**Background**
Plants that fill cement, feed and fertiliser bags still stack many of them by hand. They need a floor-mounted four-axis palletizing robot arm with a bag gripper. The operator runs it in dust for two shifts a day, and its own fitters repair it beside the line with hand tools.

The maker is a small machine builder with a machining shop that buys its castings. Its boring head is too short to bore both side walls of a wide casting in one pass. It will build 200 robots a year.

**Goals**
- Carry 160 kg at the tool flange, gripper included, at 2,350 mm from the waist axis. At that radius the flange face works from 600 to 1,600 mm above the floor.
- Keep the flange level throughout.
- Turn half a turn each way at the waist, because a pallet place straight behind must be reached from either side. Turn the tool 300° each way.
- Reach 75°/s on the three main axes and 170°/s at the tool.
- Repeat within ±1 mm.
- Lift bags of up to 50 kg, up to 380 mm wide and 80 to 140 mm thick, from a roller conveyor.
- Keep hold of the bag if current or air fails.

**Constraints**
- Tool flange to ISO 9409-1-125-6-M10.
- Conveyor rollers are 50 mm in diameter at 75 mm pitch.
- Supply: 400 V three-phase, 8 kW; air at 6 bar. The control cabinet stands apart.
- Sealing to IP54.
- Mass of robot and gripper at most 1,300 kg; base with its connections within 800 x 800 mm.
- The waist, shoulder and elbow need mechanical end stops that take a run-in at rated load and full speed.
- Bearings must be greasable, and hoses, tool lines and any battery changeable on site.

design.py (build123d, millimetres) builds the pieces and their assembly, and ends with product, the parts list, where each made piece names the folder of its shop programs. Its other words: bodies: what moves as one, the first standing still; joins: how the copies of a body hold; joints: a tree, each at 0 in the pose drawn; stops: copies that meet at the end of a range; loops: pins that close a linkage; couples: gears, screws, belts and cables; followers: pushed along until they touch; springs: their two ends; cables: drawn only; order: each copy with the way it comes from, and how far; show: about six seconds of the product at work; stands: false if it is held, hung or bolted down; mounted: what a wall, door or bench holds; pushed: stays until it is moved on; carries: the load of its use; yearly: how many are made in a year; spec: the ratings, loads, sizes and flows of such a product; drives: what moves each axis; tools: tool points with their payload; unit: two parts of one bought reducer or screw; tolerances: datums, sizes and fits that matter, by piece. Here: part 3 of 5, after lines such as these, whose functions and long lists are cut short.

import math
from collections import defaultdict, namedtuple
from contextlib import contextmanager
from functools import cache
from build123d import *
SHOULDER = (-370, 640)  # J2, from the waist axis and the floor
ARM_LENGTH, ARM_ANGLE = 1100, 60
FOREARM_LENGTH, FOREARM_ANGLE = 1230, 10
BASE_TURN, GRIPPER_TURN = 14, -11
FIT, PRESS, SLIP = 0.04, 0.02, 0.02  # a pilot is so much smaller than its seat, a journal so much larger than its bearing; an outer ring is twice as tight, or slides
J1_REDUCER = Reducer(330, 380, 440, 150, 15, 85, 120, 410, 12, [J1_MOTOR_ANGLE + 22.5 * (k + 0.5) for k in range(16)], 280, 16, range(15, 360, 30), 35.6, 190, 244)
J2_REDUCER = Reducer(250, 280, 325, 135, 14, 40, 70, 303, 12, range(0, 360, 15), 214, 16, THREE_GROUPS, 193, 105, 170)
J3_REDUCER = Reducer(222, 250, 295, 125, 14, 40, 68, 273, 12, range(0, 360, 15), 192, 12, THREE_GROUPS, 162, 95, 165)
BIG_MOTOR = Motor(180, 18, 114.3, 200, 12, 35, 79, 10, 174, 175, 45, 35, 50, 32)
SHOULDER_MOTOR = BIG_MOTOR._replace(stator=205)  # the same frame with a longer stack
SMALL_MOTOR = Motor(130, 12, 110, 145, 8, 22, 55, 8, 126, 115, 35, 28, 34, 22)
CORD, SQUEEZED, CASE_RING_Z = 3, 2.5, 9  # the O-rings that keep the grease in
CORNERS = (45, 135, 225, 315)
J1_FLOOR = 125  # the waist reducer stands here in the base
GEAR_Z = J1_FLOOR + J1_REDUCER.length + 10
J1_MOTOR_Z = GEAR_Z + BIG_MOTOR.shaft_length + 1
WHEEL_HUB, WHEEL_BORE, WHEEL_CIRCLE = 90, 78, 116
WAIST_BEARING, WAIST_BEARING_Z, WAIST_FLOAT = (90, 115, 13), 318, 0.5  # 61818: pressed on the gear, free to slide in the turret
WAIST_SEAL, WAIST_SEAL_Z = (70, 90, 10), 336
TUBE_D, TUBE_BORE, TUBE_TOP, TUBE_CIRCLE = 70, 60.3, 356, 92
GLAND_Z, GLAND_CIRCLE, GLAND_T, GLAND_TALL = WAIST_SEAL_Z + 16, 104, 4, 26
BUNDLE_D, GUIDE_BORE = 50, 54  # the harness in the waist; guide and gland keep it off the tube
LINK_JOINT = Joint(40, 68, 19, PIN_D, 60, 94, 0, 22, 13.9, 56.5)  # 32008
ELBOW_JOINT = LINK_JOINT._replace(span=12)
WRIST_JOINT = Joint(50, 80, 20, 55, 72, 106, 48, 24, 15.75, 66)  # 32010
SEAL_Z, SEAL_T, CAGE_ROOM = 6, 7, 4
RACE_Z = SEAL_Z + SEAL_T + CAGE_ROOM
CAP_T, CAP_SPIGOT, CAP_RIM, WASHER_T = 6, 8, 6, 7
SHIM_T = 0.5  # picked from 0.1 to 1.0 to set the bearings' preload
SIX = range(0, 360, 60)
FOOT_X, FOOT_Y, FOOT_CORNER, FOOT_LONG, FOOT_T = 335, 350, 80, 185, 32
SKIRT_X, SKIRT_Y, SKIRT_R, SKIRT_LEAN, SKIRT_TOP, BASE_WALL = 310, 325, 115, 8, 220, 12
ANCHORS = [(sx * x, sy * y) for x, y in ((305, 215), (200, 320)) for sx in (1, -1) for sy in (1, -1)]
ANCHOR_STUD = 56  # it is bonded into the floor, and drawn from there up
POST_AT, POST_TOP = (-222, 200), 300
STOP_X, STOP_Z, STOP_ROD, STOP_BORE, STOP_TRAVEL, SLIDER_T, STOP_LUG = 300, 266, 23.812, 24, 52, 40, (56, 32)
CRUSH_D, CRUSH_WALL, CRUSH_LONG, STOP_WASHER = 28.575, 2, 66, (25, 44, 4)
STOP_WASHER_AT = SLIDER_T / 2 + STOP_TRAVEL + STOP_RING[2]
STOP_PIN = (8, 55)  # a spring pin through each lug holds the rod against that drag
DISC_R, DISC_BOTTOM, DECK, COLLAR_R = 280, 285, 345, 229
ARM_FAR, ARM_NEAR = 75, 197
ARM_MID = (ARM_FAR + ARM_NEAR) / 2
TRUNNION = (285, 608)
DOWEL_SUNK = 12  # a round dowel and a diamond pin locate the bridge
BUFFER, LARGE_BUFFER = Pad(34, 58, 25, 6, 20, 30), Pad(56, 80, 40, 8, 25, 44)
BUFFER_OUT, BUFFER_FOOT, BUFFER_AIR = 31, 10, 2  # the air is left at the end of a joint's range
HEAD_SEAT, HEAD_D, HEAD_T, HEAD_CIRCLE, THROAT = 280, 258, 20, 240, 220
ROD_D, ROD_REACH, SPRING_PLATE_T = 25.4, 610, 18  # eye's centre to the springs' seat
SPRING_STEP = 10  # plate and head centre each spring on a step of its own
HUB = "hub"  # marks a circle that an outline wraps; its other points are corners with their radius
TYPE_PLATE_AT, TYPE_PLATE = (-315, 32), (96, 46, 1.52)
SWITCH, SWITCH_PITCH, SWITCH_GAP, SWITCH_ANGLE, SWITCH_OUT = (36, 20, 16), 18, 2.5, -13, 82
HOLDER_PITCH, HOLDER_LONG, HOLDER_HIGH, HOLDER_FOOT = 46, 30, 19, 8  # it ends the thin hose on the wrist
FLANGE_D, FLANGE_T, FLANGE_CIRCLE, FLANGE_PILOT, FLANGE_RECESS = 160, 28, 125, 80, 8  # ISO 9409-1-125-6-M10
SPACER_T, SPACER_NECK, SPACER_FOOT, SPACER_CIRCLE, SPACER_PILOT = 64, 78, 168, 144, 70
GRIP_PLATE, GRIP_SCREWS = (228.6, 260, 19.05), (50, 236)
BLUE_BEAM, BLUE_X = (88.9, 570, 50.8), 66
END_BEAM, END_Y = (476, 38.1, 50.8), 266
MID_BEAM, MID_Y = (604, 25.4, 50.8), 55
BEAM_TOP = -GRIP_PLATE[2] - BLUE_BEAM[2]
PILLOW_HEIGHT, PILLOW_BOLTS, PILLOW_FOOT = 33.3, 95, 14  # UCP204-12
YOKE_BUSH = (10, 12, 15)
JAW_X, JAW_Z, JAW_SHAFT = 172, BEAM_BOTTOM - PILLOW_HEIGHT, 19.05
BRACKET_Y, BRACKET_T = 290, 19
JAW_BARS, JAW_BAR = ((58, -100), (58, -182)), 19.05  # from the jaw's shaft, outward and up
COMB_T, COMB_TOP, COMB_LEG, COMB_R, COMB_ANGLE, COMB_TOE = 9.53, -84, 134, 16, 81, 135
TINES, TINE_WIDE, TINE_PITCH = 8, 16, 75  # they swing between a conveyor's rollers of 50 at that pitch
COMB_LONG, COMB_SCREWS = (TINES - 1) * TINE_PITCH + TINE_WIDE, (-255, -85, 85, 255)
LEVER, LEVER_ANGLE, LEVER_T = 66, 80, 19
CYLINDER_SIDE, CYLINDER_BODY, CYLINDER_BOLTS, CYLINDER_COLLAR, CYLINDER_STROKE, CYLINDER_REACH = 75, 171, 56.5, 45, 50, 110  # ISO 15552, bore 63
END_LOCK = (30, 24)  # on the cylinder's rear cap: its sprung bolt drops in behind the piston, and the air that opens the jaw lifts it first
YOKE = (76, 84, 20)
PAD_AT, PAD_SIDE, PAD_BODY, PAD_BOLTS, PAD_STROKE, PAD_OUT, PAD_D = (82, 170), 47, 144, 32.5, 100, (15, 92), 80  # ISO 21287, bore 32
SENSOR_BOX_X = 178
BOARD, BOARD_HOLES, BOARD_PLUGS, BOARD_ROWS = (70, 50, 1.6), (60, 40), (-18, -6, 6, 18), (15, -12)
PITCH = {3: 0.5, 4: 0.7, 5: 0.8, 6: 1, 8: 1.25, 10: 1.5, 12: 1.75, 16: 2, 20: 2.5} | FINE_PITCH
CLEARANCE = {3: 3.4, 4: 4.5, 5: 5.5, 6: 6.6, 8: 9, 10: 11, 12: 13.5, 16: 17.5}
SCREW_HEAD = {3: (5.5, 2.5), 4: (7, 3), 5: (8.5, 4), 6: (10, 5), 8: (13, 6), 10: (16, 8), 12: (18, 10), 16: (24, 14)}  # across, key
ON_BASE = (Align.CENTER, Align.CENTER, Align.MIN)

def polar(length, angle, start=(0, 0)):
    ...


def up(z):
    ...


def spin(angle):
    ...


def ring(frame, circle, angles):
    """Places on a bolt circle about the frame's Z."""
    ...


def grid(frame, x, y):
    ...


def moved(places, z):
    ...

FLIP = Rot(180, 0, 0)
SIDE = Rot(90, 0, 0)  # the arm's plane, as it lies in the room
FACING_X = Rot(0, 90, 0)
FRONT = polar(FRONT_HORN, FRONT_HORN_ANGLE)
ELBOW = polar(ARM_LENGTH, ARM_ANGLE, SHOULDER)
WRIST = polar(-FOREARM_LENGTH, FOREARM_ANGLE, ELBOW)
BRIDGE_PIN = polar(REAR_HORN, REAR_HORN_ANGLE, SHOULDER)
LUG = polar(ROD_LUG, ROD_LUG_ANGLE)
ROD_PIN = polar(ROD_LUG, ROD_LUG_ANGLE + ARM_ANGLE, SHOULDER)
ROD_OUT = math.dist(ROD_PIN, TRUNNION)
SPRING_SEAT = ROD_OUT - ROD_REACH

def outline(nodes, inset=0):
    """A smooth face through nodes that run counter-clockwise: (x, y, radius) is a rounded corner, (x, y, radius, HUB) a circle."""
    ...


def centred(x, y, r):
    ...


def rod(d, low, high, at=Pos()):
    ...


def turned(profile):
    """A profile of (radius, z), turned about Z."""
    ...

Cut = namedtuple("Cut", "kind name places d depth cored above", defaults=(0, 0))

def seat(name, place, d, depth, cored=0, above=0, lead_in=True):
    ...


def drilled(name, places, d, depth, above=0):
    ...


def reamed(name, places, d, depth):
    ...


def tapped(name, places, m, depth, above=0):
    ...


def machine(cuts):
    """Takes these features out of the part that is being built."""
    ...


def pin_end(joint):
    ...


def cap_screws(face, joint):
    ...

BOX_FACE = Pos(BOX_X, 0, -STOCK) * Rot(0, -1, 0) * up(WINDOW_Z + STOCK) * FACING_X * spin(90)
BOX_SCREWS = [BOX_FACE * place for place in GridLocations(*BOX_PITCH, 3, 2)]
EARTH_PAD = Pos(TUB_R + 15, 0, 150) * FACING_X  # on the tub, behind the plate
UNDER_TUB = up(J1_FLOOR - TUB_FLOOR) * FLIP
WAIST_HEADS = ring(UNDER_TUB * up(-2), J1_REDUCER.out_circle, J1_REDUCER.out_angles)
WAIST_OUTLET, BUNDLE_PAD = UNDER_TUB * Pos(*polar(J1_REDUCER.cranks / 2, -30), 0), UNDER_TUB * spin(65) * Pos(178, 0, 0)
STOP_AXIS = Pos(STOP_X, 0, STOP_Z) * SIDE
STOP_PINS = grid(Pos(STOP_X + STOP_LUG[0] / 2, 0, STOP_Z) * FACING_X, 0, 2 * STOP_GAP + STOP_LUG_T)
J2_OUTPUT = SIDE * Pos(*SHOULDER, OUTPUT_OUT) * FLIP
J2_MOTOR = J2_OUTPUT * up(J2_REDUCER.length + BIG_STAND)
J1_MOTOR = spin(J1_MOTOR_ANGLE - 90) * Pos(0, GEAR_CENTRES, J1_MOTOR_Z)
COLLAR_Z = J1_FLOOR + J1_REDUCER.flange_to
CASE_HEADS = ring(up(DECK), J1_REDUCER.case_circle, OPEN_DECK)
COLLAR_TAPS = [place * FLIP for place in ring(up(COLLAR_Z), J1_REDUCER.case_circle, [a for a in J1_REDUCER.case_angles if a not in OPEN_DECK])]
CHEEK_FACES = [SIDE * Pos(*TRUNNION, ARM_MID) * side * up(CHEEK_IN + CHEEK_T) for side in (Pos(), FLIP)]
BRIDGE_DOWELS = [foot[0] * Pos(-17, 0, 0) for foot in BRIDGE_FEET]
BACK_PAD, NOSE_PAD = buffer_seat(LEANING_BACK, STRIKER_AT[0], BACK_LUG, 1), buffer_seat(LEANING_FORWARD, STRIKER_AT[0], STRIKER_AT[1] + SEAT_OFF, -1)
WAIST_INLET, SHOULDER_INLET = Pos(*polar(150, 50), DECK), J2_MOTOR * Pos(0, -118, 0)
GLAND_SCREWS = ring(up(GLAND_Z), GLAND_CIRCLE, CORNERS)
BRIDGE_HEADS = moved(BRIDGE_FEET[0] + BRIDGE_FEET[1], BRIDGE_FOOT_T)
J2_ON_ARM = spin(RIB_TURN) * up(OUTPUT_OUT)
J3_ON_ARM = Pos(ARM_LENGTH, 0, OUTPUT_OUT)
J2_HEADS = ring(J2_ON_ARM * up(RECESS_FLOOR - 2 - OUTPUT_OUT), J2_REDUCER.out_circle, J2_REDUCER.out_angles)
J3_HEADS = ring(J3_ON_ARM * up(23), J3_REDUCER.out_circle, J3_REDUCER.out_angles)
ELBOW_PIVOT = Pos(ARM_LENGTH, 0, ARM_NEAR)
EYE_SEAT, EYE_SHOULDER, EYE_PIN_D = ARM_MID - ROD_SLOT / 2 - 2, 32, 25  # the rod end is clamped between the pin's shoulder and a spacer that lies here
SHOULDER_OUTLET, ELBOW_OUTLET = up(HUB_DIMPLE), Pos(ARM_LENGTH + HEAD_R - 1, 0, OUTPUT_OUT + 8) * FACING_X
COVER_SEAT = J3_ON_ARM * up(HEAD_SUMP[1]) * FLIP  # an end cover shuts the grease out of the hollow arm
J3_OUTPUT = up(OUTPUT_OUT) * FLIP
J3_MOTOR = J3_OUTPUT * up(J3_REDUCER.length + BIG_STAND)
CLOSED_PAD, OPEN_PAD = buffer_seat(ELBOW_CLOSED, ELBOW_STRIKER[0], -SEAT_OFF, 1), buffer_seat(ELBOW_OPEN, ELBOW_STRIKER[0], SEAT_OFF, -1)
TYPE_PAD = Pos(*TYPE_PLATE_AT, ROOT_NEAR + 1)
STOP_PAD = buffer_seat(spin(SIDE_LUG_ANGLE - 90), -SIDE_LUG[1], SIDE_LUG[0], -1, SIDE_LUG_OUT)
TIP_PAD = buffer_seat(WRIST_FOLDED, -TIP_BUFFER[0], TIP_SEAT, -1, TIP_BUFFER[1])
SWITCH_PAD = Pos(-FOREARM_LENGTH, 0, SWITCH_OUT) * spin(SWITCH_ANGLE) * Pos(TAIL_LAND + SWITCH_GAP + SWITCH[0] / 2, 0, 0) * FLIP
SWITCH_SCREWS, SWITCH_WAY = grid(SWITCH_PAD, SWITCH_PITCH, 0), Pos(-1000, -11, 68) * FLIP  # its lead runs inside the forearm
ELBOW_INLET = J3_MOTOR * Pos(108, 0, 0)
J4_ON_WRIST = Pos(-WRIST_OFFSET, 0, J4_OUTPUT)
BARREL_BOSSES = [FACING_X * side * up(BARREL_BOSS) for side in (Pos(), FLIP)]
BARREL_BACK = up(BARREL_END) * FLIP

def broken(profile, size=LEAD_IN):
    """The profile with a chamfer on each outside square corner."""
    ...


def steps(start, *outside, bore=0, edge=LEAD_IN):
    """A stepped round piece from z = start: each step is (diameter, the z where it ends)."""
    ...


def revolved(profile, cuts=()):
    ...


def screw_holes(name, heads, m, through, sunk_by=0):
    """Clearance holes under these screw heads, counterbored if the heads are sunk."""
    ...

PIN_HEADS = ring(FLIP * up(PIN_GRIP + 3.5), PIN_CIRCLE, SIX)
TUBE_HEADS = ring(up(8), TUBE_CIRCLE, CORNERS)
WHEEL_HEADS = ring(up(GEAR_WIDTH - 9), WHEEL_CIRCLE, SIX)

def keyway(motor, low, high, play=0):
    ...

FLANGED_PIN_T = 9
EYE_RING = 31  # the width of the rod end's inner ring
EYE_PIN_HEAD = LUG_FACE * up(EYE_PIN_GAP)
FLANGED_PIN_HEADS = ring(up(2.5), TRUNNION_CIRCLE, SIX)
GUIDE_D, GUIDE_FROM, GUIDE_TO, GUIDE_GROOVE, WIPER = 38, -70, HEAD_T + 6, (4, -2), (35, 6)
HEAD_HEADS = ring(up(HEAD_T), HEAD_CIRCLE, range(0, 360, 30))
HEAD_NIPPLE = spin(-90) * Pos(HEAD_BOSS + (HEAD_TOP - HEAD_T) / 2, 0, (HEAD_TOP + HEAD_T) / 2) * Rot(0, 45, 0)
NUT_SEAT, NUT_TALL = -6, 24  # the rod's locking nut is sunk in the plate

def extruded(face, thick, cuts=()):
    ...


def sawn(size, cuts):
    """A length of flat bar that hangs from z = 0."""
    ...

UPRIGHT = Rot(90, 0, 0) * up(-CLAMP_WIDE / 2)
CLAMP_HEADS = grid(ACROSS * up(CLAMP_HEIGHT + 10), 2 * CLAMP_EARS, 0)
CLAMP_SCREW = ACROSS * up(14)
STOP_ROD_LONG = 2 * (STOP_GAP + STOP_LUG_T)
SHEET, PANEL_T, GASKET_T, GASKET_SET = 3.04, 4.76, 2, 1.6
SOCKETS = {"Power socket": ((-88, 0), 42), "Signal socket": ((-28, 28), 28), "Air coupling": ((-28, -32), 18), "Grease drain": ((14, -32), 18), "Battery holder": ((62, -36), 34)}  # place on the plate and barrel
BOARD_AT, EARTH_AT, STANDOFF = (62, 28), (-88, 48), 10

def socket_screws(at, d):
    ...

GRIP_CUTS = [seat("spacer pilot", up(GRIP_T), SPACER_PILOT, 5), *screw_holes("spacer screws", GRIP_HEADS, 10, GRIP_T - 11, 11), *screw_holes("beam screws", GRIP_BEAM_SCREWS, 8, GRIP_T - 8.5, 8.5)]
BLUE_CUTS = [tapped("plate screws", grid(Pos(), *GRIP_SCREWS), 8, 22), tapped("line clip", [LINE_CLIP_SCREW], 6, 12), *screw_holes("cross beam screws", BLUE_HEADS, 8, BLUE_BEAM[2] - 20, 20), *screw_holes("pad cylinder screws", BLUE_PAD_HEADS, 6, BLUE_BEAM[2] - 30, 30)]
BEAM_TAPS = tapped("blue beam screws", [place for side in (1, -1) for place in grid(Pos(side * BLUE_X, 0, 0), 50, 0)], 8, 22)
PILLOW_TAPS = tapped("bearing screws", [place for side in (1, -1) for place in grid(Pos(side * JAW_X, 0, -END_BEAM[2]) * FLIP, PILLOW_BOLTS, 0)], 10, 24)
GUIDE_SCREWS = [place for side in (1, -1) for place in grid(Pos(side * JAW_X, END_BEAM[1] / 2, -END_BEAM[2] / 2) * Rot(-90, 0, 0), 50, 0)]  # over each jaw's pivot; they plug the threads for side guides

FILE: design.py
END_CUTS = [BEAM_TAPS, PILLOW_TAPS, tapped("side guides", GUIDE_SCREWS, 8, 13), tapped("valve and sensor box", grid(Pos(), 0, 18) + grid(Pos(SENSOR_BOX_X, 0, 0), 50, 0), 4, 11)]
LEVER_PIN = polar(LEVER, LEVER_ANGLE)
CYLINDER_X, CYLINDER_Z = JAW_X + LEVER_PIN[0] + CYLINDER_REACH, JAW_Z + LEVER_PIN[1]
YOKE_X = CYLINDER_X - YOKE[2] / 2
# The cylinder's full stroke ends the jaw's swing, at 45 degrees, with the finger bar 42 mm clear of yoke and cylinder
YOKE_OFF, PIN_OUT = math.hypot(YOKE_X - JAW_X, LEVER_PIN[1]), CYLINDER_REACH - YOKE[2] / 2 + CYLINDER_STROKE
JAW_OPEN = math.degrees(math.asin(LEVER_PIN[1] / YOKE_OFF) + math.acos((LEVER ** 2 + YOKE_OFF ** 2 - PIN_OUT ** 2) / (2 * LEVER * YOKE_OFF))) - LEVER_ANGLE
MID_BORES = [Pos(side * YOKE_X, -MID_BEAM[1] / 2, CYLINDER_Z - BEAM_TOP) * SIDE for side in (1, -1)]
MID_CUTS = [BEAM_TAPS, PILLOW_TAPS, reamed("trunnion bushes", MID_BORES, YOKE_BUSH[1], MID_BEAM[1] + 1)]
YOKE_HEADS = grid(up(YOKE[2] - 9), CYLINDER_BOLTS, CYLINDER_BOLTS)
YOKE_SIDES = [up(YOKE[2] / 2) * spin(angle) * SIDE * up(YOKE[1] / 2) for angle in (0, 180)]
YOKE_SOCKET = 4  # the trunnion screws' shoulders stand so deep in the yoke
YOKE_CUTS = [seat("cylinder collar", up(YOKE[2]), CYLINDER_COLLAR + 0.1, YOKE[2] + 1), *screw_holes("cylinder screws", YOKE_HEADS, 8, YOKE[2] - 9, 9),
             *[seat("trunnion shoulder", side, YOKE_BUSH[0], YOKE_SOCKET, lead_in=False) for side in YOKE_SIDES], tapped("trunnions", moved(YOKE_SIDES, -YOKE_SOCKET), 8, 18)]
BRACKET_HUB, LOCKING_D = 36, 47  # a keyless locking assembly holds each bracket on the shaft
CROSS_PIN, SHAFT_D = 6, JAW_SHAFT - FIT  # a solid, hardened pin is pressed right through the lever; the shaft is ground to slide through its bearings
BRACKET_HEADS = [Pos(*at, BRACKET_T) for at in JAW_BARS]
BRACKET_CUTS = [seat("locking assembly", up(BRACKET_T), LOCKING_D, BRACKET_T + 1), *screw_holes("bar screws", BRACKET_HEADS, 8, BRACKET_T)]
LEVER_HUB, LEVER_Y = 19, 12.5
LEVER_CROSS_PIN = up(LEVER_T / 2) * Rot(0, -90, 0) * up(LEVER_HUB)
LEVER_CUTS = [reamed("shaft", [up(LEVER_T)], JAW_SHAFT, LEVER_T + 1), tapped("rod end screw", [Pos(0, LEVER, LEVER_T)], 12, LEVER_T + 4), reamed("cross pin", [LEVER_CROSS_PIN], CROSS_PIN - PRESS, 2 * LEVER_HUB + 1)]
SHAFT_HALF = BRACKET_Y + BRACKET_T - 0.2
SHAFT_PROFILE = steps(-SHAFT_HALF, (SHAFT_D, SHAFT_HALF))
SHAFT_CUTS = [reamed("cross pin", [spin(LEVER_ANGLE - 90) * up(-LEVER_Y - LEVER_T / 2) * Rot(0, -90, 0) * up(JAW_SHAFT / 2)], CROSS_PIN - PRESS, JAW_SHAFT + 1)]
BAR_CUTS = [tapped("end screws", [up(-JAW_BAR / 2) * spin(angle) * SIDE * up(BRACKET_Y) for angle in (0, 180)], 8, 20), tapped("finger screws", [Pos(0, y, 0) for y in COMB_SCREWS], 6, JAW_BAR + 3)]
COMB_BACK = JAW_BARS[0][0] - JAW_BAR / 2
COMB_HEADS = [Pos(COMB_BACK - COMB_T, height, z) * Rot(0, -90, 0) for _, height in JAW_BARS for z in COMB_SCREWS]
COMB_CUTS = [drilled("screws", COMB_HEADS, CLEARANCE[6], COMB_T + 1), Cut("countersink", "screw heads", COMB_HEADS, 13.6, 0)]
TINE_GAP = TINE_PITCH - TINE_WIDE
TINE_SLOTS = [(k - (TINES - 2) / 2) * TINE_PITCH for k in range(TINES - 1)]
TINE_ROOT, ROOT_FILLET, TIP_FILLET = -196, 10, 7  # the gaps end below the lower bar; round tips don't tear the bag


def yoke_outline():
    return centred(*YOKE[:2], 4)


def bracket_outline():
    x, (_, low) = JAW_BARS[0][0], JAW_BARS[1]
    return outline([(0, 0, BRACKET_HUB, HUB), (8, -52, 26), (16, -84, 6), (x - 12, -84, 9), (x - 12, low - 14, 8), (x + 12, low - 14, 8), (x + 12, -90, 100), (x + 2, -34, 60)])


def lever_outline():
    return outline([(0, 0, LEVER_HUB, HUB), (0, LEVER, 14, HUB)])


def make_gripper_plate():
    with BuildPart() as plate:
        Box(*GRIP_PLATE, align=ON_BASE)
        machine(GRIP_CUTS)
    return plate.part


def make_blue_beam():
    return sawn(BLUE_BEAM, BLUE_CUTS)


def make_end_beam():
    return sawn(END_BEAM, END_CUTS)


def make_middle_beam():
    return sawn(MID_BEAM, MID_CUTS)


def make_finger_bar():
    return sawn((JAW_BAR, 2 * BRACKET_Y, JAW_BAR), BAR_CUTS)


def make_cylinder_yoke():
    return extruded(yoke_outline(), YOKE[2], YOKE_CUTS)


def make_jaw_bracket():
    return extruded(bracket_outline(), BRACKET_T, BRACKET_CUTS)


def make_jaw_lever():
    return extruded(lever_outline(), LEVER_T, LEVER_CUTS)


def make_jaw_shaft():
    return revolved(SHAFT_PROFILE, SHAFT_CUTS)


def make_finger_bank():
    """Bent plate in the jaw's own axes: X outward, Y up, Z along the jaw's shaft."""
    heel = (COMB_BACK - COMB_T - COMB_R, COMB_TOP - COMB_LEG)
    with BuildPart() as bank:
        with BuildSketch():
            with BuildLine():
                for r in (COMB_R, COMB_R + COMB_T):
                    toe = polar(r, -COMB_ANGLE, heel)
                    Line((heel[0] + r, COMB_TOP), polar(r, 0, heel))
                    CenterArc(heel, r, 0, -COMB_ANGLE)
                    Line(toe, polar(COMB_TOE, -90 - COMB_ANGLE, toe))
                Line((COMB_BACK - COMB_T, COMB_TOP), (COMB_BACK, COMB_TOP))
                Line(*[polar(COMB_TOE, -90 - COMB_ANGLE, polar(r, -COMB_ANGLE, heel)) for r in (COMB_R, COMB_R + COMB_T)])
            make_face()
        extrude(amount=COMB_LONG / 2, both=True)
        with BuildSketch(Plane.YZ):
            with Locations(*[(TINE_ROOT - 150, z) for z in TINE_SLOTS]):
                RectangleRounded(300, TINE_GAP, ROOT_FILLET)
        extrude(amount=200, both=True, mode=Mode.SUBTRACT)
        fillet([e for tip in bank.faces().group_by(Axis.X)[0] for e in tip.edges().sort_by(SortBy.LENGTH)[:2]], TIP_FILLET)
        machine(COMB_CUTS)
    return bank.part


# ================================================================ bought pieces, to their catalogue sizes
def hexagon(across, low, high):
    return Solid.extrude(Face(Wire.make_polygon([(*polar(across / math.sqrt(3), a), low) for a in SIX])), (0, 0, high - low))


def block(x, y, low, high, at=Pos()):
    return at * Pos(-x / 2, -y / 2, low) * Solid.make_box(x, y, high - low)


def solid_of(plus, minus=()):
    with BuildPart() as piece:
        add(plus)
        if minus:
            add(list(minus), mode=Mode.SUBTRACT)
    return piece.part


def thread(place, d, depth, pitch=None, male=False):
    return {"male": male, "d": d, "pitch": pitch or PITCH[d], "from": tuple(place.position), "to": tuple((place * up(-depth)).position)}


def threads_of(cuts):
    return [thread(place, cut.d, cut.depth) for cut in cuts if cut.kind == "tap" for place in cut.places]


def make_cap_screw(m, length):
    head, key = SCREW_HEAD[m]
    return solid_of([turned([(0, -length), (m / 2 - 0.5, -length), (m / 2, 0.5 - length), (m / 2, 0), (head / 2, 0), (head / 2, 0.9 * m), (head / 2 - 0.1 * m, m), (0, m)])], [hexagon(key, 0.45 * m, m)])


def make_countersunk_screw(m, length):
    r = 1.12 * m
    return solid_of([turned([(0, -length), (m / 2, -length), (m / 2, m / 2 - r), (r, 0), (0, 0)])], [hexagon({6: 4, 10: 6}[m], -0.4 * m, 0)])


def make_shoulder_screw(d, length, m, threaded):
    return solid_of([rod(1.5 * d, 0, 0.7 * d), rod(d - 0.04, -length, 0), rod(m, -length - threaded, -length)], [hexagon(d / 2, 0.25 * d, d)])


def make_anchor_stud():
    return revolved(steps(-ANCHOR_STUD, (20, 0)))


def make_locking_nut():
    return solid_of([hexagon(30, 0, 18), rod(28, 18, NUT_TALL)], [rod(20, 0, NUT_TALL)])


def make_ring(inside, outside, thick):
    """A washer, a shim or a plain bush."""
    with BuildPart() as piece:
        Cylinder(outside / 2, thick, align=ON_BASE)
        Hole(inside / 2)
    return piece.part


def make_dowel(d, length):
    return revolved(broken([(0, 0), (d / 2, 0), (d / 2, length), (0, length)], d / 10))


def make_standoff():
    return solid_of([hexagon(5.5, 0, STANDOFF), rod(3, -5, 0)], [rod(3, STANDOFF - 7, STANDOFF)])


def make_grease_nipple():
    return solid_of([rod(6, -5.5, 0), hexagon(7, 0, 3), turned([(0, 3), (2.4, 3), (2.4, 5.5), (3.25, 7), (2.2, 9.5), (0, 9.5)])])


def make_grease_plug():
    return solid_of([turned(steps(-10, (14, 0)))], [hexagon(7, -5, 0)])


DRAIN_MOUTH = Pos(28, 0, 24) * FACING_X


def make_drain_elbow():
    """The tube leaves along +X."""
    return solid_of([rod(14, -9, 1), hexagon(17, 1, 9), rod(17, 9, 33), rod(17, -28, 0, DRAIN_MOUTH)], [rod(10, -12, 0, DRAIN_MOUTH)])


COUPLING_TALL = 24


def make_line_coupling():
    return solid_of([rod(14, -10, 0), hexagon(17, 0, 6), turned(steps(6, (16, COUPLING_TALL)))], [rod(8, COUPLING_TALL - 8, COUPLING_TALL), rod(8, -10, -2)])


def make_diamond_pin(d, length, shank):
    """Its head is relieved to two lands along X, so that it gives way along Y."""
    land, slope = d / 5, math.tan(math.radians(30))
    tip = (d + land / slope) / 2
    with BuildPart() as pin:
        Cylinder(d, shank, align=ON_BASE)
        with BuildSketch():
            Polygon((tip, 0), (0, tip * slope), (-tip, 0), (0, -tip * slope))
            Circle((d - FIT) / 2, mode=Mode.INTERSECT)
        extrude(amount=length)
        add(make_dowel(d + PRESS, length), mode=Mode.INTERSECT)
    return pin.part


def make_nut(m, across, tall):
    return solid_of([hexagon(across, 0, tall)], [rod(m, 0, tall)])


def make_spring_pin(d, length):
    """As it stands in its hole."""
    return solid_of([turned(steps(0, (d + 0.03, length), bore=0.6 * d, edge=0.4))], [block(d, 0.6, 0, length, Pos(d / 2, 0, 0))])


def make_locking_assembly():
    """Two split rings that eight screws wedge against shaft and bore; they are drawn as one."""
    heads = ring(up(BRACKET_T - 2), (LOCKING_D + JAW_SHAFT) / 2, range(0, 360, 45))
    return solid_of([turned(steps(0, (LOCKING_D, BRACKET_T - 2), bore=SHAFT_D)), *[rod(10, 0, 6, head) for head in heads]], [head * hexagon(5, 2.5, 6) for head in heads])


def reducer_case_cuts(unit):
    return [drilled("case", ring(up(unit.flange_to), unit.case_circle, unit.case_angles), CLEARANCE[unit.case_bolt], unit.flange_to - unit.flange_from)]


def reducer_shaft_cuts(unit):
    return [tapped("output", ring(FLIP, unit.out_circle, unit.out_angles), unit.out_bolt, 2 * unit.out_bolt + 3)]


def main_bearings(unit, play=0):
    """The unit's two angular bearings, which carry the link, stand as one collar between their shoulders."""
    return rod(0.6 * unit.shaft + 0.4 * unit.case + 2 * play, unit.front + 14 - play, unit.length - 21 + play)


def make_reducer_case(unit):
    """Ring gear with its flange, and a groove in the pilot for the O-ring; z runs from the output face toward the motor."""
    ring_z, floor = unit.flange_to + CASE_RING_Z, case_ring(unit)
    with BuildPart() as case:
        add(turned(steps(unit.front, (unit.case - FIT, unit.flange_from), (unit.flange, unit.flange_to), (unit.case - FIT, ring_z - 2), (floor, ring_z + 2), (unit.case - FIT, unit.length - 7), bore=unit.shaft + 0.1)))
        add(main_bearings(unit, 0.05), mode=Mode.SUBTRACT)
        machine(reducer_case_cuts(unit))
    return case.part


def make_o_ring(inside):
    with BuildPart() as o_ring:
        Torus((inside + CORD) / 2, CORD / 2)
    return o_ring.part


def case_ring(unit):
    return unit.case - 2 * SQUEEZED


def motor_ring(motor):
    return round(motor.pilot + 5)


def face_groove(inside):
    return turned(steps(-1, (inside + 2 * CORD + 1, SQUEEZED), bore=inside - 1))


def make_reducer_shaft(unit, way, way_from):
    """Carrier with its cranks and discs. The grease passes the three cranks to the output face, where an O-ring keeps it in."""
    with BuildPart() as shaft:
        add([turned(steps(0, (unit.shaft - FIT, unit.length))), main_bearings(unit)])
        add(rod(way, way_from, unit.length), mode=Mode.SUBTRACT)
        for crank in ring(Pos(), unit.cranks, (0, 120, 240)):
            add([rod(0.4 * (unit.face_ring - unit.cranks) + 10, 0, 2, crank), rod(0.08 * unit.shaft, 0, unit.length, crank)], mode=Mode.SUBTRACT)
        add(face_groove(unit.face_ring), mode=Mode.SUBTRACT)
        machine(reducer_shaft_cuts(unit))
    return shaft.part


SLEEVE_D = 136
SLEEVE_CUTS = [tapped("gear screws", ring(up(GEAR_Z - J1_FLOOR), WHEEL_CIRCLE, SIX), 8, 18)]


def make_input_sleeve():
    top = GEAR_Z - J1_FLOOR
    return revolved([(WHEEL_BORE / 2, 40), (SLEEVE_D / 2, 40), (SLEEVE_D / 2, top), (WHEEL_HUB / 2, top), (WHEEL_HUB / 2, top - 6), (WHEEL_BORE / 2, top - 6)], SLEEVE_CUTS)


def shaft_screw(motor):
    return 6 if motor is SMALL_MOTOR else 10


def make_input_gear(motor):
    """It sits on the motor's keyed shaft; its teeth aren't drawn."""
    end = -motor.shaft_length
    return solid_of([turned(steps(end - 8, (motor.gear, -3), bore=CLEARANCE[shaft_screw(motor)]))], [rod(motor.shaft, end, 0), keyway(motor, end, 0, 0.02)])


def motor_plugs(motor):
    """Where the power and the encoder cable leave."""
    return [Pos(0, motor.body / 2 + 34, motor.stator - 30), Pos(0, motor.body * 0.32 + 28, motor.stator + motor.brake + motor.encoder / 2)]


def make_motor_stator(motor):
    with BuildPart() as stator:
        with BuildSketch():
            RectangleRounded(motor.square, motor.square, motor.square / 10)
        extrude(amount=motor.flange)
        with BuildSketch(Plane.XY.offset(motor.flange)):
            RegularPolygon(motor.body / 2, 8, major_radius=False, rotation=22.5)
        extrude(amount=motor.stator - motor.flange)
        add([rod(motor.pilot - FIT, -3, 0), rod(motor.body / 5, 0, 40, motor_plugs(motor)[0] * SIDE)])
        add(face_groove(motor_ring(motor)), mode=Mode.SUBTRACT)
        add([rod(motor.shaft + 7.1, -3, motor.stator), rod(0.55 * motor.body + 1, motor.flange + 12, motor.stator - 18)], mode=Mode.SUBTRACT)
        machine(screw_holes("screws", ring(up(motor.flange), motor.circle, CORNERS), motor.bolt, motor.flange))
    return stator.part


def rotor_cuts(motor):
    return [tapped("end screw", [FLIP * up(motor.shaft_length)], shaft_screw(motor), 25)]


def make_motor_rotor(motor):
    with BuildPart() as rotor:
        add(turned(steps(-motor.shaft_length, (motor.shaft, -3), (motor.shaft + 7, motor.flange + 12.5), (0.55 * motor.body, motor.stator - 18.5), (motor.shaft + 7, motor.stator + motor.brake - 3), (12, motor.stator + motor.brake + 12))))
        add(keyway(motor, 4 - motor.shaft_length, -10))
        machine(rotor_cuts(motor))
    return rotor.part


def make_motor_brake(motor):
    return revolved(steps(motor.stator, (motor.body - 6, motor.stator + motor.brake), bore=motor.shaft + 7.1))


def make_motor_encoder(motor):
    start = motor.stator + motor.brake
    return solid_of([turned(steps(start, (0.64 * motor.body, start + motor.encoder))), rod(20, 0, 32, motor_plugs(motor)[1] * SIDE)], [rod(12.1, start, start + 14)])


def cone_apex(joint):
    return -joint.mouth / 2 / math.tan(math.radians(joint.angle))


def make_taper_outer_ring(joint):
    wide, r, mouth = joint.wide - 4.5, joint.outer / 2, joint.mouth / 2 + 0.04
    return revolved([(mouth, 0), (r - 1, 0), (r, 1), (r, wide), (mouth + wide * math.tan(math.radians(joint.angle)), wide)])


def make_taper_inner_ring(joint):
    half, lean, apex = math.radians(1.5), joint.angle - 1.5, cone_apex(joint)
    slope, long, low, high = math.tan(math.radians(lean) - half), 0.68 * joint.wide, 0.13 * joint.wide, 0.81 * joint.wide
    (r_low, r_high), middle = ((z - apex) * slope + 0.05 for z in (low, high)), ((low + high) / 2 - apex) / math.cos(math.radians(lean))
    with BuildPart() as cone:
        with Locations(*[spin(360 * k / joint.rollers) * up(apex) * Rot(0, lean, 0) * up(middle) for k in range(joint.rollers)]):
            Cone((middle - long / 2) * math.tan(half), (middle + long / 2) * math.tan(half), long)
        add(turned([(joint.bore / 2, 0), (r_low + 0.8, 0), (r_low + 0.8, low), (r_low, low), (r_high, high), (r_high + 2.3, high), (r_high + 2.3, joint.wide), (joint.bore / 2, joint.wide)]))
    return cone.part


def make_shim(joint):
    return make_ring(joint.abutment + 1, joint.outer - 0.2, SHIM_T)

BALL_CIRCLE, BALL_D = 102.5, 7.1


def make_ball_outer_ring():
    _, outer, wide = WAIST_BEARING
    return solid_of([turned(steps(0, (outer, wide), bore=outer - 7))], [up(wide / 2) * Solid.make_torus(BALL_CIRCLE / 2, BALL_D / 2 + 0.03)])


def make_ball_inner_ring():
    bore, _, wide = WAIST_BEARING
    with BuildPart() as inner:
        add(turned(steps(0, (bore + 7, wide), bore=bore)))
        with Locations(*ring(up(wide / 2), BALL_CIRCLE, range(0, 360, 15))):
            Sphere(BALL_D / 2)
    return inner.part


def make_shaft_seal(shaft, outer, wide):
    r, big = shaft / 2, outer / 2
    return revolved([(r + 1.5, 0), (big, 0), (big, wide), (big - 1.6, wide), (big - 1.6, 1.6), (r + 3, 1.6), (r + 3, wide - 1), (r, wide - 2)])


def make_rod_wiper():
    r, big, wide = ROD_D / 2, WIPER[0] / 2, WIPER[1]
    return revolved([(r + 1, 0), (big, 0), (big, wide), (r + 2.5, wide), (r + 0.8, wide + 2), (r, wide + 2), (r + 1, wide - 2)])


def make_bore_cap(bore, wide):
    """Its rubber rim is 0.3 over the bore."""
    r = bore / 2
    return revolved([(0, wide - 2), (r - 2, wide - 2), (r - 2, 0), (r + 0.15, 0), (r + 0.15, wide), (0, wide)])


RodEnd = namedtuple("RodEnd", "bore ball_wide wide head ball length deep pitch neck")
BIG_ROD_END = RodEnd(EYE_PIN_D, EYE_RING, 22, 64, 42.9, 94, 42, 2, 34)
SMALL_ROD_END = RodEnd(16, 21, 15, 38, 28.6, 64, 28, 1.5, 22)  # M16 x 1.5


def rod_thread(size):
    return 24 if size is BIG_ROD_END else 16


def make_rod_end(size):
    """Its eye turns about Y; the shank points to -Z."""
    with BuildPart() as eye:
        add([rod(size.head, -size.wide / 2, size.wide / 2, SIDE), turned([(0, -size.length), (size.neck / 2, -size.length), (size.neck / 2, size.deep - size.length + 3), (size.wide / 2 - 1, 3 - size.head / 2), (0, 3 - size.head / 2)])])
        add(Rot(0, -135, 0) * up(size.head / 2 - 0.5) * make_grease_nipple())
        Sphere(size.ball / 2 + 0.03, mode=Mode.SUBTRACT)
        add(rod(rod_thread(size), -size.length, size.deep - size.length), mode=Mode.SUBTRACT)
    return eye.part


def make_rod_end_ball(size):
    with BuildPart() as ball:
        Sphere(size.ball / 2, rotation=(90, 0, 0))
        Box(size.head, size.ball_wide, size.head, mode=Mode.INTERSECT)
        add(rod(size.bore, -size.head, size.head, SIDE), mode=Mode.SUBTRACT)
    return ball.part


def buffer_heads(size):
    return grid(up(BUFFER_FOOT), 0, size.pitch)


def make_buffer(size):
    return extruded(centred(size.wide, size.long, 6), size.tall, screw_holes("screws", buffer_heads(size), size.screw, BUFFER_FOOT, size.tall - BUFFER_FOOT))


def make_linkage_switch():
    """It senses with its -X face; its lead leaves along +X."""
    long, wide, tall = SWITCH
    return solid_of([block(long, wide, 0, tall), rod(9, 0, 8, Pos(long / 2, 0, tall / 2) * FACING_X)], [rod(CLEARANCE[4], 0, tall, place) for place in grid(Pos(), SWITCH_PITCH, 0)])


THIN_HOSE, TOOL_LINES = 28, 16


def clip_loop(d):
    return Pos(d / 2 + 13, 0, d / 2 + 1.6) * SIDE


def make_clip(d):
    """A P-clip; the rubber liner that grips is left out."""
    return solid_of([rod(d + 3, -9, 9, clip_loop(d)), block(d / 2 + 22, 18, 0, 3, Pos(d / 4 + 2, 0, 0))], [rod(d + 0.6, -10, 10, clip_loop(d)), rod(6.6, -1, 4)])


HOLDER_BORE = up(HOLDER_HIGH) * Rot(-90, 0, 0)


def make_hose_holder():
    """Its ribs lock in the hose's corrugations, and the rubber star at its end that grips each cable is left out."""
    return solid_of([block(HOLDER_PITCH + 12, HOLDER_LONG - 10, 0, HOLDER_FOOT), block(THIN_HOSE, HOLDER_LONG, 0, HOLDER_HIGH), rod(THIN_HOSE + 7, -HOLDER_LONG / 2, HOLDER_LONG / 2, HOLDER_BORE)],
                    [rod(THIN_HOSE + 0.6, -HOLDER_LONG, HOLDER_LONG, HOLDER_BORE), *[rod(CLEARANCE[6], 0, HOLDER_FOOT, place) for place in grid(Pos(), HOLDER_PITCH, 0)]])


def make_harness_gland():
    """It turns with the turret, over the end of the fixed tube; the split foam insert that grips and seals the cables is left out."""
    skirt, over = TUBE_D / 2 + 3, TUBE_TOP - GLAND_Z + 2
    profile = [(skirt, 0), (GLAND_CIRCLE / 2 + 6, 0), (GLAND_CIRCLE / 2 + 6, GLAND_T), (skirt + 4, GLAND_T), (skirt + 4, GLAND_TALL), (GUIDE_BORE / 2 + 6, GLAND_TALL), (GUIDE_BORE / 2, GLAND_TALL - 6), (GUIDE_BORE / 2, over), (skirt, over)]
    return revolved(profile, screw_holes("screws", ring(up(GLAND_T), GLAND_CIRCLE, CORNERS), 5, GLAND_T))


def make_socket(d):
    return solid_of([block(d + 12, d + 12, 0, 3), rod(d, -18, 22)], [rod(d - 6, 8, 22), *[rod(4.5, 0, 3, place) for place in grid(Pos(), d + 2, d + 2)]])


def make_battery_holder(d):
    """The cell comes out under the slotted cap."""
    return solid_of([block(d + 12, d + 12, 0, 3), rod(d, -48, 8), rod(d - 2, 8, 18)], [block(20, 2.5, 15, 18), *[rod(4.5, 0, 3, place) for place in grid(Pos(), d + 2, d + 2)]])


EARTH_WIRE = Pos(0, 22, 3.4)


def make_earth_lug():
    return solid_of([rod(10, 0, 1), block(5, 12, 0, 1, Pos(0, 6, 0)), rod(6.6, 0, 13, EARTH_WIRE * SIDE)], [rod(5.3, 0, 1), rod(4.5, 0, 6, EARTH_WIRE * SIDE)])


# The jaw cylinder's front face lies on z = 0, its rod points to +Z, its ports to +X.
CYLINDER_PORTS = [Pos(CYLINDER_SIDE / 2, 0, z) * FACING_X for z in (-17, 17 - CYLINDER_BODY)]
SWITCH_PLACES = [Pos(1.5 - CYLINDER_SIDE / 2, 0, z) * Rot(0, -90, 0) for z in (-65, -105)]
CYLINDER_CUTS = [tapped("mounting", grid(Pos(), CYLINDER_BOLTS, CYLINDER_BOLTS), 8, 16), tapped("switches", SWITCH_PLACES, 3, 3)]
Port = namedtuple("Port", "name d pitch deep body high")  # the last two are its flow control's
JAW_PORT, PAD_PORT = Port("G3/8", 16.66, 1.337, 9, 22, 24), Port("G1/8", 9.73, 0.907, 7, 15, 18)


def make_jaw_cylinder():
    with BuildPart() as body:
        for low, high, side in ((-34, 0, CYLINDER_SIDE), (34 - CYLINDER_BODY, -34, CYLINDER_SIDE - 3), (-CYLINDER_BODY, 34 - CYLINDER_BODY, CYLINDER_SIDE)):
            extrude(up(low) * centred(side, side, 8), high - low)
        add([rod(CYLINDER_COLLAR, 0, 27), rod(CYLINDER_COLLAR, -CYLINDER_BODY - 4, -CYLINDER_BODY)])
        add(Pos(0, CYLINDER_SIDE / 2 - 1, 17 - CYLINDER_BODY) * Rot(-90, 0, 0) * turned(steps(0, (END_LOCK[0], END_LOCK[1] - 8), (END_LOCK[0] - 12, END_LOCK[1]))))
        add([block(5, 5, 34 - CYLINDER_BODY, -34, Pos(x, y * (CYLINDER_SIDE / 2 - 3), 0)) for x in (-14, 14) for y in (1, -1)], mode=Mode.SUBTRACT)  # sensor slots
        add([rod(63, 34 - CYLINDER_BODY, -34), rod(20.1, -35, 28), *[rod(JAW_PORT.d, -JAW_PORT.deep - 2, 1, port) for port in CYLINDER_PORTS]], mode=Mode.SUBTRACT)
        machine(CYLINDER_CUTS[:1])
        add([rod(3, -3.6, 1, place) for place in SWITCH_PLACES], mode=Mode.SUBTRACT)
    return body.part


def make_jaw_piston():
    return revolved(steps(34 - CYLINDER_BODY, (62.9, -34 - CYLINDER_STROKE), (20, 37), (16, 69)))


# The pad cylinder's rear face lies on z = 0, its rod points to +Z.
PAD_PORTS = [Pos(-PAD_SIDE / 2, 0, z) * Rot(0, -90, 0) for z in (11, PAD_BODY - 8)]
PAD_CUTS = [tapped("mounting", grid(FLIP, PAD_BOLTS, PAD_BOLTS), 6, 12)]
PAD_ROD_CUTS = [tapped("pad screw", [up(PAD_BODY + 7)], 8, 15)]


def make_pad_cylinder():
    with BuildPart() as body:
        extrude(centred(PAD_SIDE, PAD_SIDE, 5), PAD_BODY)
        add([rod(32, 16, PAD_BODY - 16), rod(12.1, 17, PAD_BODY), *[rod(PAD_PORT.d, -PAD_PORT.deep - 2, 1, port) for port in PAD_PORTS]], mode=Mode.SUBTRACT)
        machine(PAD_CUTS)
    return body.part


def make_pad_piston():
    return revolved(steps(16, (31.9, PAD_BODY - 16 - PAD_STROKE), (12, PAD_BODY + 7)), PAD_ROD_CUTS)


def air_outlet(port):
    return Pos(26, 0, port.high) * FACING_X


def make_flow_control(port):
    """An elbow with a needle; the tube leaves along +X."""
    top = 1.5 * port.high
    return solid_of([rod(port.d, -port.deep, 0), hexagon(port.body - 1, 0, 7), rod(port.body, 7, top), rod(8, top, top + 9), rod(13, -26, 0, air_outlet(port))], [rod(6, -10, 0, air_outlet(port))])


def make_reed_switch():
    return solid_of([block(30, 9, 0, 7)], [rod(3.4, 0, 7)])


VALVE_TALL = 27
VALVE_TUBES = (8, 6, 6)  # supply and two outputs; each has a twin push-in fitting
VALVE_PORTS = [{side: Pos(side * 7, y, VALVE_TALL + 8) for side in (1, -1)} for y in (-20, -33, -45)]


def make_valve():
    sockets = [(d, port) for d, twin in zip(VALVE_TUBES, VALVE_PORTS) for port in twin.values()]
    return solid_of([block(27, 68, 0, VALVE_TALL, Pos(0, -18, 0)), block(22, 48, 2, 32, Pos(0, -76, 0)), *[rod(d + 4, -9, 0, port) for d, port in sockets]],
                    [*[rod(4.5, 0, VALVE_TALL, place) for place in grid(Pos(), 0, 18)], *[rod(d, -7, 0, port) for d, port in sockets]])


CHECK_TALL, SWITCH_TALL = 30, 28  # both have a stem that plugs into a valve's supply fitting


def make_non_return_valve():
    return solid_of([turned(steps(-7, (VALVE_TUBES[0], 1), (14, CHECK_TALL)))], [rod(VALVE_TUBES[0], CHECK_TALL - 7, CHECK_TALL)])


def make_pressure_switch():
    return revolved(steps(-7, (VALVE_TUBES[0], 1), (13, SWITCH_TALL)))


SENSOR_PORTS = [Pos(x, -18, 10) * spin(180) for x in (-21, -7, 7, 21)] + [Pos(x, 18, 10) for x in (-10, 10)]


def make_sensor_box():
    return solid_of([block(62, 24, 0, 18), *[rod(9, 0, 8, port * SIDE) for port in SENSOR_PORTS]], [rod(4.5, 0, 18, place) for place in grid(Pos(), 50, 0)])


def make_pillow_housing():
    centre = up(PILLOW_HEIGHT) * SIDE
    with BuildPart() as housing:
        with BuildSketch():
            RectangleRounded(127, 38, 10)
            with GridLocations(PILLOW_BOLTS, 0, 2, 1):
                SlotOverall(18, 13, mode=Mode.SUBTRACT)
        extrude(amount=PILLOW_FOOT)
        add([rod(63, -10.5, 10.5, centre), block(63, 21, 0, PILLOW_HEIGHT)])
        add([rod(28.3, -14, 14, centre), rod(40, 9, 14, centre), rod(40, -14, -9, centre)], mode=Mode.SUBTRACT)
    return housing.part


GRUB = up(13.8) * Rot(90, 0, 0) * up(JAW_SHAFT / 2 + 6)  # one of the ring's two grub screws


def make_pillow_ring():
    return revolved(steps(-12.7, (28.2, 18.3), bore=JAW_SHAFT), [drilled("grub screw", [GRUB], 6, 7)])


def make_grub_screw():
    return solid_of([turned(broken([(0, -6), (3, -6), (3, 0), (0, 0)], 0.6))], [hexagon(3, -2.3, 0)])


# ================================================================ putting it together, from the base out
PLACES, BODIES, JOINS, ORDER = defaultdict(list), defaultdict(list), [], []
BENCHES = [ORDER]


def out_of(place):
    return tuple(round(v, 6) for v in place.z_axis.direction)


def copy(piece, place, body):
    PLACES[piece].append(place)
    BODIES[body].append(name := f"{piece}-{len(PLACES[piece])}")
    return name


def step(names, way=None, travel=120):
    BENCHES[-1].append({"put": names, **({"from": out_of(way), "travel": travel} if way else {})})
    return names


def put(piece, place, body, way=None, travel=120):
    """One copy in one step; it comes along the Z of way, or of its own place."""
    return step([copy(piece, place, body)], way or place, travel)[0]


def put_all(piece, places, body, way=None, travel=40):
    return step([copy(piece, place, body) for place in places], way or places[0], travel)


def screws(m, length, heads, body):
    return put_all(f"Screw M{m}x{length}", heads, body, travel=length + 5)


def join(a, b, how):
    JOINS.append([a, b, how])


@contextmanager
def bench(name, way, travel=300):
    """What is built aside, and then brought along the Z of way."""
    BENCHES.append([])
    yield
    built = BENCHES.pop()
    BENCHES[-1].append({"group": name, "steps": built})
    step(["@" + name], way, travel)


def on(frame, places):
    return [frame * place for place in places]


BASE = spin(BASE_TURN)
ARM = SIDE * Pos(*SHOULDER, 0) * spin(ARM_ANGLE)
PLATE = SIDE * Pos(*ELBOW, 0)
FOREARM = PLATE * spin(FOREARM_ANGLE)
REAR_LINK = SIDE * Pos(*BRIDGE_PIN, 0) * spin(ARM_ANGLE)
UPPER_LINK = PLATE * Pos(*FRONT, 0) * spin(FOREARM_ANGLE)
HAND = Pos(WRIST[0], 0, WRIST[1])
BARREL = Location(Plane((TRUNNION[0], -ARM_MID, TRUNNION[1]), (0, 1, 0), (ROD_PIN[0] - TRUNNION[0], 0, ROD_PIN[1] - TRUNNION[1])))
FLANGE = HAND * J4_ON_WRIST * spin(GRIPPER_TURN)
GRIPPER = FLANGE * up(-FLANGE_T - SPACER_T)
NEAR, FAR, ABOVE, BELOW = SIDE, SIDE * FLIP, Pos(), FLIP
MOTORS, GEARS, PLUGS = {}, {}, {}


def drive(axis, size, face, body, gear=None):
    """A servo motor gets its gear on the bench, and goes onto its face."""
    motor, rotor = {"Large": BIG_MOTOR, "Shoulder": SHOULDER_MOTOR, "Small": SMALL_MOTOR}[size], f"{axis} rotor"
    end = face * FLIP * up(motor.shaft_length)
    PLUGS[axis] = on(face, motor_plugs(motor))
    with bench(f"{axis} motor", face):
        MOTORS[axis] = step([copy(f"{size} motor {part}", face, rotor if part == "rotor" else body) for part in ("stator", "rotor", "brake", "encoder")])
        put(f"{size} motor O-ring", face * up(SQUEEZED - CORD / 2), body, end)
        if gear:
            GEARS[axis] = put(gear, face, rotor, end)
            screws(shaft_screw(motor), 25, [end * up(8)], rotor)
        else:
            GEARS[axis] = put("Pinion", face * up(GEAR_Z - J1_MOTOR_Z), rotor, end)
            put("End washer", end * up(1), rotor)
            put("Countersunk screw M10x25", end * up(1 + WASHER_T), rotor)
    screws(motor.bolt, 25 if motor is SMALL_MOTOR else 35, ring(face * up(motor.flange), motor.circle, CORNERS), body)


def reducer(axis, unit, case, case_body, shaft, shaft_body, length):
    with bench(f"{axis} reducer", case * FLIP):
        step([copy(f"{axis} reducer case", case, case_body), copy(f"{axis} reducer shaft", shaft, shaft_body)])
        put(f"{axis} O-ring", case * up(unit.flange_to + CASE_RING_Z), case_body)
        put(f"{axis} face O-ring", shaft * up(SQUEEZED - CORD / 2), shaft_body, shaft * FLIP)
    screws(unit.case_bolt, length, ring(case * up(unit.flange_from) * FLIP, unit.case_circle, unit.case_angles), case_body)


def pin(name, pivot, body):
    pin_copy = put(name, pivot, body, pivot * FLIP)
    screws(6, 20, on(pivot, PIN_HEADS), body)
    return pin_copy


def sized(name, joint):
    return f"Large {name.lower()}" if joint is WRIST_JOINT else name


def taper_bearing(place, way, joint, pin_body, eye_body):
    return step([copy(sized(f"Taper bearing {which} ring", joint), place, body) for which, body in (("outer", eye_body), ("inner", pin_body))], way)


def prepared(pivot, eye, eye_body, pin_body, joint=LINK_JOINT):
    """On the bench, the seal and the first bearing's cup are pressed into the eye. Gives that bearing's cone.
    The lip points outward and is led over the pin by a split foil: it keeps dust out, and lifts to let out the old grease that the nipple drives through both bearings."""
    join(put(sized("Pivot seal", joint), pivot * up(SEAL_Z + SEAL_T) * FLIP, eye_body, pivot), eye, "press")
    cup, cone = taper_bearing(pivot * up(RACE_Z), pivot, joint, pin_body, eye_body)
    join(cup, eye, "press")
    return cone


def closed(pivot, first_cone, pin_copy, pin_body, eye_body, joint=LINK_JOINT, spacer=None, eye_turn=0):
    """The end screw draws both cones onto the pin, face to face; the second cup slides in after its cone, and is set by a shim under the cap."""
    end = pivot * up(pin_end(joint))
    if spacer:
        put(spacer, pivot * up(RACE_Z + joint.wide), pin_body)
    for cone in (first_cone, taper_bearing(end * FLIP, pivot, joint, pin_body, eye_body)[1]):
        join(cone, pin_copy, "press")
    put(sized("End washer", joint), end, pin_body)
    put("Countersunk screw M10x25", end * up(WASHER_T), pin_body)
    put(sized("Shim", joint), end, eye_body)
    cap = end * up(CAP_SPIGOT) * spin(eye_turn)
    put(sized("Pivot cap", joint), cap, eye_body)
    screws(6, 20, cap_screws(cap * up(CAP_T), joint), eye_body)
    put("Grease nipple", cap * up(CAP_T), eye_body)


def hose_clamp(pad, body, screw=30):
    put("Clamp foot", pad * UPRIGHT, body, pad)
    screws(8, screw, [pad * UPRIGHT * CLAMP_SCREW], body)
    put("Clamp cap", pad * UPRIGHT, body, pad)
    screws(5, 20, on(pad * UPRIGHT, CLAMP_HEADS), body)


def buffer(size, pad, body):
    put("Buffer" if size is BUFFER else "Large buffer", pad, body)
    screws(size.screw, size.length, on(pad, buffer_heads(size)), body)


# ---------------------------------------------------------------- base and waist
step([copy("Base", BASE, "base")])
join(put("Harness guide", BASE * UNDER_TUB, "base"), "Base-1", "press")
DRAIN, BUNDLE_CLIP = BASE * WAIST_OUTLET, BASE * BUNDLE_PAD
put("Drain elbow", DRAIN, "base")
put("Harness clip", BUNDLE_CLIP, "base")
screws(6, 12, [BUNDLE_CLIP * up(3)], "base")
STOP = BASE * STOP_AXIS
put("Stop slider", STOP * up(-SLIDER_T / 2), "stop slider", ABOVE)
stop_rings = put_all("Stop ring", [STOP * side * up(SLIDER_T / 2 + STOP_TRAVEL) for side in (Pos(), FLIP)], "base", ABOVE, 60)
for name, at in (("Stop washer", STOP_WASHER_AT), ("Crush sleeve", STOP_WASHER_AT + STOP_WASHER[2] + CRUSH_LONG / 2)):
    put_all(name, [STOP * side * up(at) for side in (Pos(), FLIP)], "base", ABOVE, 60)
stop_rod = put("Stop rod", STOP, "base", travel=STOP_ROD_LONG + 10)
for stop_ring in stop_rings:
    join(stop_ring, stop_rod, "press")
for stop_pin in put_all("Stop pin 8x55", moved(on(BASE, STOP_PINS), -(STOP_LUG[0] + STOP_PIN[1]) / 2), "base", travel=STOP_PIN[1] + 5):
    for gripped in ("Base-1", stop_rod):
        join(stop_pin, gripped, "press")
PANEL = BASE * BOX_FACE * up(GASKET_SET)
BOARD_FRAME = PANEL * Pos(*BOARD_AT, -STANDOFF) * FLIP
EARTHS = [BASE * EARTH_PAD * spin(90), PANEL * Pos(*EARTH_AT, 0) * FLIP * spin(-90)]
put("Earth lug", EARTHS[0], "base")
screws(5, 8, [EARTHS[0] * up(1)], "base")
put("Plate gasket", PANEL * up(-GASKET_T), "base")
with bench("connector plate", PANEL):
    step([copy("Connector plate", PANEL, "base")])
    for socket, (at, d) in SOCKETS.items():
        put(socket, PANEL * Pos(*at, PANEL_T), "base")
        screws(4, 8, moved(on(PANEL, socket_screws(at, d)), 3), "base")
    put_all("Standoff", grid(BOARD_FRAME * up(-STANDOFF), *BOARD_HOLES), "base")
    put("Battery board", BOARD_FRAME, "base")
    screws(3, 6, grid(BOARD_FRAME * up(BOARD[2]), *BOARD_HOLES), "base")
    put("Earth lug", EARTHS[1], "base")
    screws(5, 6, [EARTHS[1] * up(1)], "base")
screws(6, 16, moved(on(BASE, BOX_SCREWS), GASKET_SET + PANEL_T), "base")
put("Gauge post", BASE * Pos(*POST_AT, SKIRT_TOP + 20), "base")
screws(10, 65, [BASE * Pos(*POST_AT, POST_TOP - 10)], "base")
WAIST = BASE * up(J1_FLOOR)
put("Tube O-ring", WAIST * up(-SQUEEZED / 2), "base")
put("Cable tube", WAIST, "base")
screws(6, 20, on(WAIST, TUBE_HEADS), "base")
with bench("turret", ABOVE):
    step([copy("Turret", Pos(), "turret")])
    join(put("Waist seal", up(WAIST_SEAL_Z + WAIST_SEAL[2]) * FLIP, "turret"), "Turret-1", "press")
    for name, place in zip(("Dowel 6x20", "Diamond pin 6x20"), moved(BRIDGE_DOWELS, -DOWEL_SUNK)):
        join(put(name, place, "turret", travel=40), "Turret-1", "press")
    with bench("J1 reducer", BELOW):
        step([copy("J1 reducer case", up(J1_FLOOR), "turret"), copy("J1 reducer shaft", WAIST, "base"), copy("J1 reducer input", up(J1_FLOOR), "centre gear")])
        put("J1 O-ring", up(COLLAR_Z + CASE_RING_Z), "turret")
        put("J1 face O-ring", WAIST * up(SQUEEZED - CORD / 2), "base", BELOW)
        put("Centre gear", up(GEAR_Z), "centre gear")
        screws(8, 30, on(up(GEAR_Z), WHEEL_HEADS), "centre gear")
        step([copy("Ball bearing outer ring", up(WAIST_BEARING_Z), "turret"), copy("Ball bearing inner ring", up(WAIST_BEARING_Z), "centre gear")], ABOVE)
        join("Ball bearing inner ring-1", "Centre gear-1", "press")
    CASE_FLANGE = J1_REDUCER.flange_to - J1_REDUCER.flange_from
    screws(12, 55, moved(COLLAR_TAPS, CASE_FLANGE), "turret")
    screws(12, 150, CASE_HEADS, "turret")
    put_all("Nut M12", [head * FLIP * up(DECK - COLLAR_Z + CASE_FLANGE) for head in CASE_HEADS], "turret")
screws(16, 65, on(BASE, WAIST_HEADS), "base")  # from below, while the base stands on trestles
for x, y in ANCHORS:
    for name, z in (("Anchor stud", ANCHOR_STUD), ("Anchor washer", FOOT_T), ("Anchor nut", FOOT_T + 3)):
        put(name, BASE * Pos(x, y, z), "base", travel=SKIRT_TOP)
put("Harness gland", up(GLAND_Z), "turret")
screws(5, 12, moved(GLAND_SCREWS, GLAND_T), "turret")
drive("J1", "Large", J1_MOTOR * spin(-90), "turret")

# ---------------------------------------------------------------- shoulder and balancer
reducer("J2", J2_REDUCER, J2_OUTPUT, "turret", ARM * J2_ON_ARM * FLIP, "lower arm", 55)
drive("J2", "Shoulder", J2_MOTOR * spin(-90), "turret", "J2 input gear")
for inlet in (WAIST_INLET, SHOULDER_INLET):
    put("Grease nipple", inlet, "turret")
for pad in (NOSE_PAD, BACK_PAD):
    buffer(LARGE_BUFFER, pad, "turret")
with bench("lower arm", NEAR):
    step([copy("Lower arm", ARM, "lower arm")])
    elbow_pin = pin("Elbow pin", ARM * ELBOW_PIVOT, "lower arm")
    join(put("Head cover", ARM * COVER_SEAT * FLIP, "lower arm", FAR), "Lower arm-1", "press")
    put("Rod eye spacer", ARM * Pos(*LUG, EYE_SEAT), "lower arm")
    for outlet in (SHOULDER_OUTLET, ELBOW_OUTLET):
        put("Grease plug", ARM * outlet, "lower arm")
screws(16, 65, on(ARM, J2_HEADS), "lower arm")
ROD_EYE = BARREL * up(ROD_OUT) * spin(90)
with bench("balancer", BARREL * FLIP, 900):
    step([copy("Balancer barrel", BARREL, "barrel")])
    for face in on(BARREL, BARREL_BOSSES):
        join(put("Trunnion bush", face, "barrel"), "Balancer barrel-1", "press")
    with bench("piston", BARREL):
        step([copy("Balancer rod", BARREL * up(SPRING_SEAT), "rod")])
        put("Spring plate", BARREL * up(SPRING_SEAT), "rod", BARREL * FLIP)
        put("Locking nut", BARREL * up(SPRING_SEAT + NUT_SEAT) * FLIP, "rod")
    put("Outer spring", BARREL * up(SPRING_SEAT), "barrel")
    put("Inner spring", BARREL * up(SPRING_SEAT + SPRING_STEP), "barrel")
    with bench("balancer head", BARREL):
        step([copy("Balancer head", BARREL * up(HEAD_SEAT), "barrel")])
        join(put("Rod guide", BARREL * up(HEAD_SEAT), "barrel", BARREL * FLIP), "Balancer head-1", "press")
        join(put("Rod wiper", BARREL * up(HEAD_SEAT + GUIDE_TO), "barrel"), "Balancer head-1", "press")
        put("Grease nipple", BARREL * up(HEAD_SEAT) * HEAD_NIPPLE, "barrel")
    screws(10, 40, on(BARREL * up(HEAD_SEAT), HEAD_HEADS), "barrel")
    put("Thin nut M24", ROD_EYE * up(-BIG_ROD_END.length - 12), "rod")
    step([copy("Balancer rod end", ROD_EYE, "rod"), copy("Balancer rod end ball", ROD_EYE, "lower arm")], BARREL)
    put("Barrel cover", BARREL * BARREL_BACK, "barrel")
    screws(6, 10, ring(BARREL * BARREL_BACK * up(SHEET), 150, CORNERS), "barrel")
for face in CHEEK_FACES:
    put("Trunnion pin", face, "turret")
    screws(6, 16, on(face, FLANGED_PIN_HEADS), "turret")
    put("Grease nipple", face * up(FLANGED_PIN_T), "turret")
put("Bridge", Pos(), "turret")
screws(10, 40, BRIDGE_HEADS, "turret")
put("Rod eye pin", ARM * EYE_PIN_HEAD, "lower arm")
screws(6, 16, on(ARM * EYE_PIN_HEAD, FLANGED_PIN_HEADS), "lower arm")

# ---------------------------------------------------------------- elbow and the first parallelogram
with bench("forearm", FAR):
    step([copy("Forearm", FOREARM, "forearm")])
    reducer("J3", J3_REDUCER, FOREARM * J3_OUTPUT, "forearm", ARM * J3_ON_ARM * FLIP, "lower arm", 55)
    put("Grease nipple", FOREARM * ELBOW_INLET, "forearm")
    drive("J3", "Large", FOREARM * J3_MOTOR * spin(90), "forearm", "J3 input gear")
    put("Type plate", FOREARM * TYPE_PAD, "forearm")
    screws(3, 6, grid(FOREARM * TYPE_PAD * up(TYPE_PLATE[2]), TYPE_PLATE[0] - 12, 0), "forearm")
    for size, pad in ((BUFFER, STOP_PAD), (BUFFER, TIP_PAD), (LARGE_BUFFER, CLOSED_PAD), (LARGE_BUFFER, OPEN_PAD)):
        buffer(size, FOREARM * pad, "forearm")
    put("Linkage switch", FOREARM * SWITCH_PAD, "forearm")
    screws(4, 25, moved(on(FOREARM, SWITCH_SCREWS), SWITCH[2]), "forearm")
screws(12, 45, on(ARM, J3_HEADS), "lower arm")
with bench("elbow plate", NEAR):
    step([copy("Elbow plate", PLATE, "elbow plate")])
    elbow_cone = prepared(PLATE * up(ARM_NEAR), "Elbow plate-1", "elbow plate", "lower arm", ELBOW_JOINT)
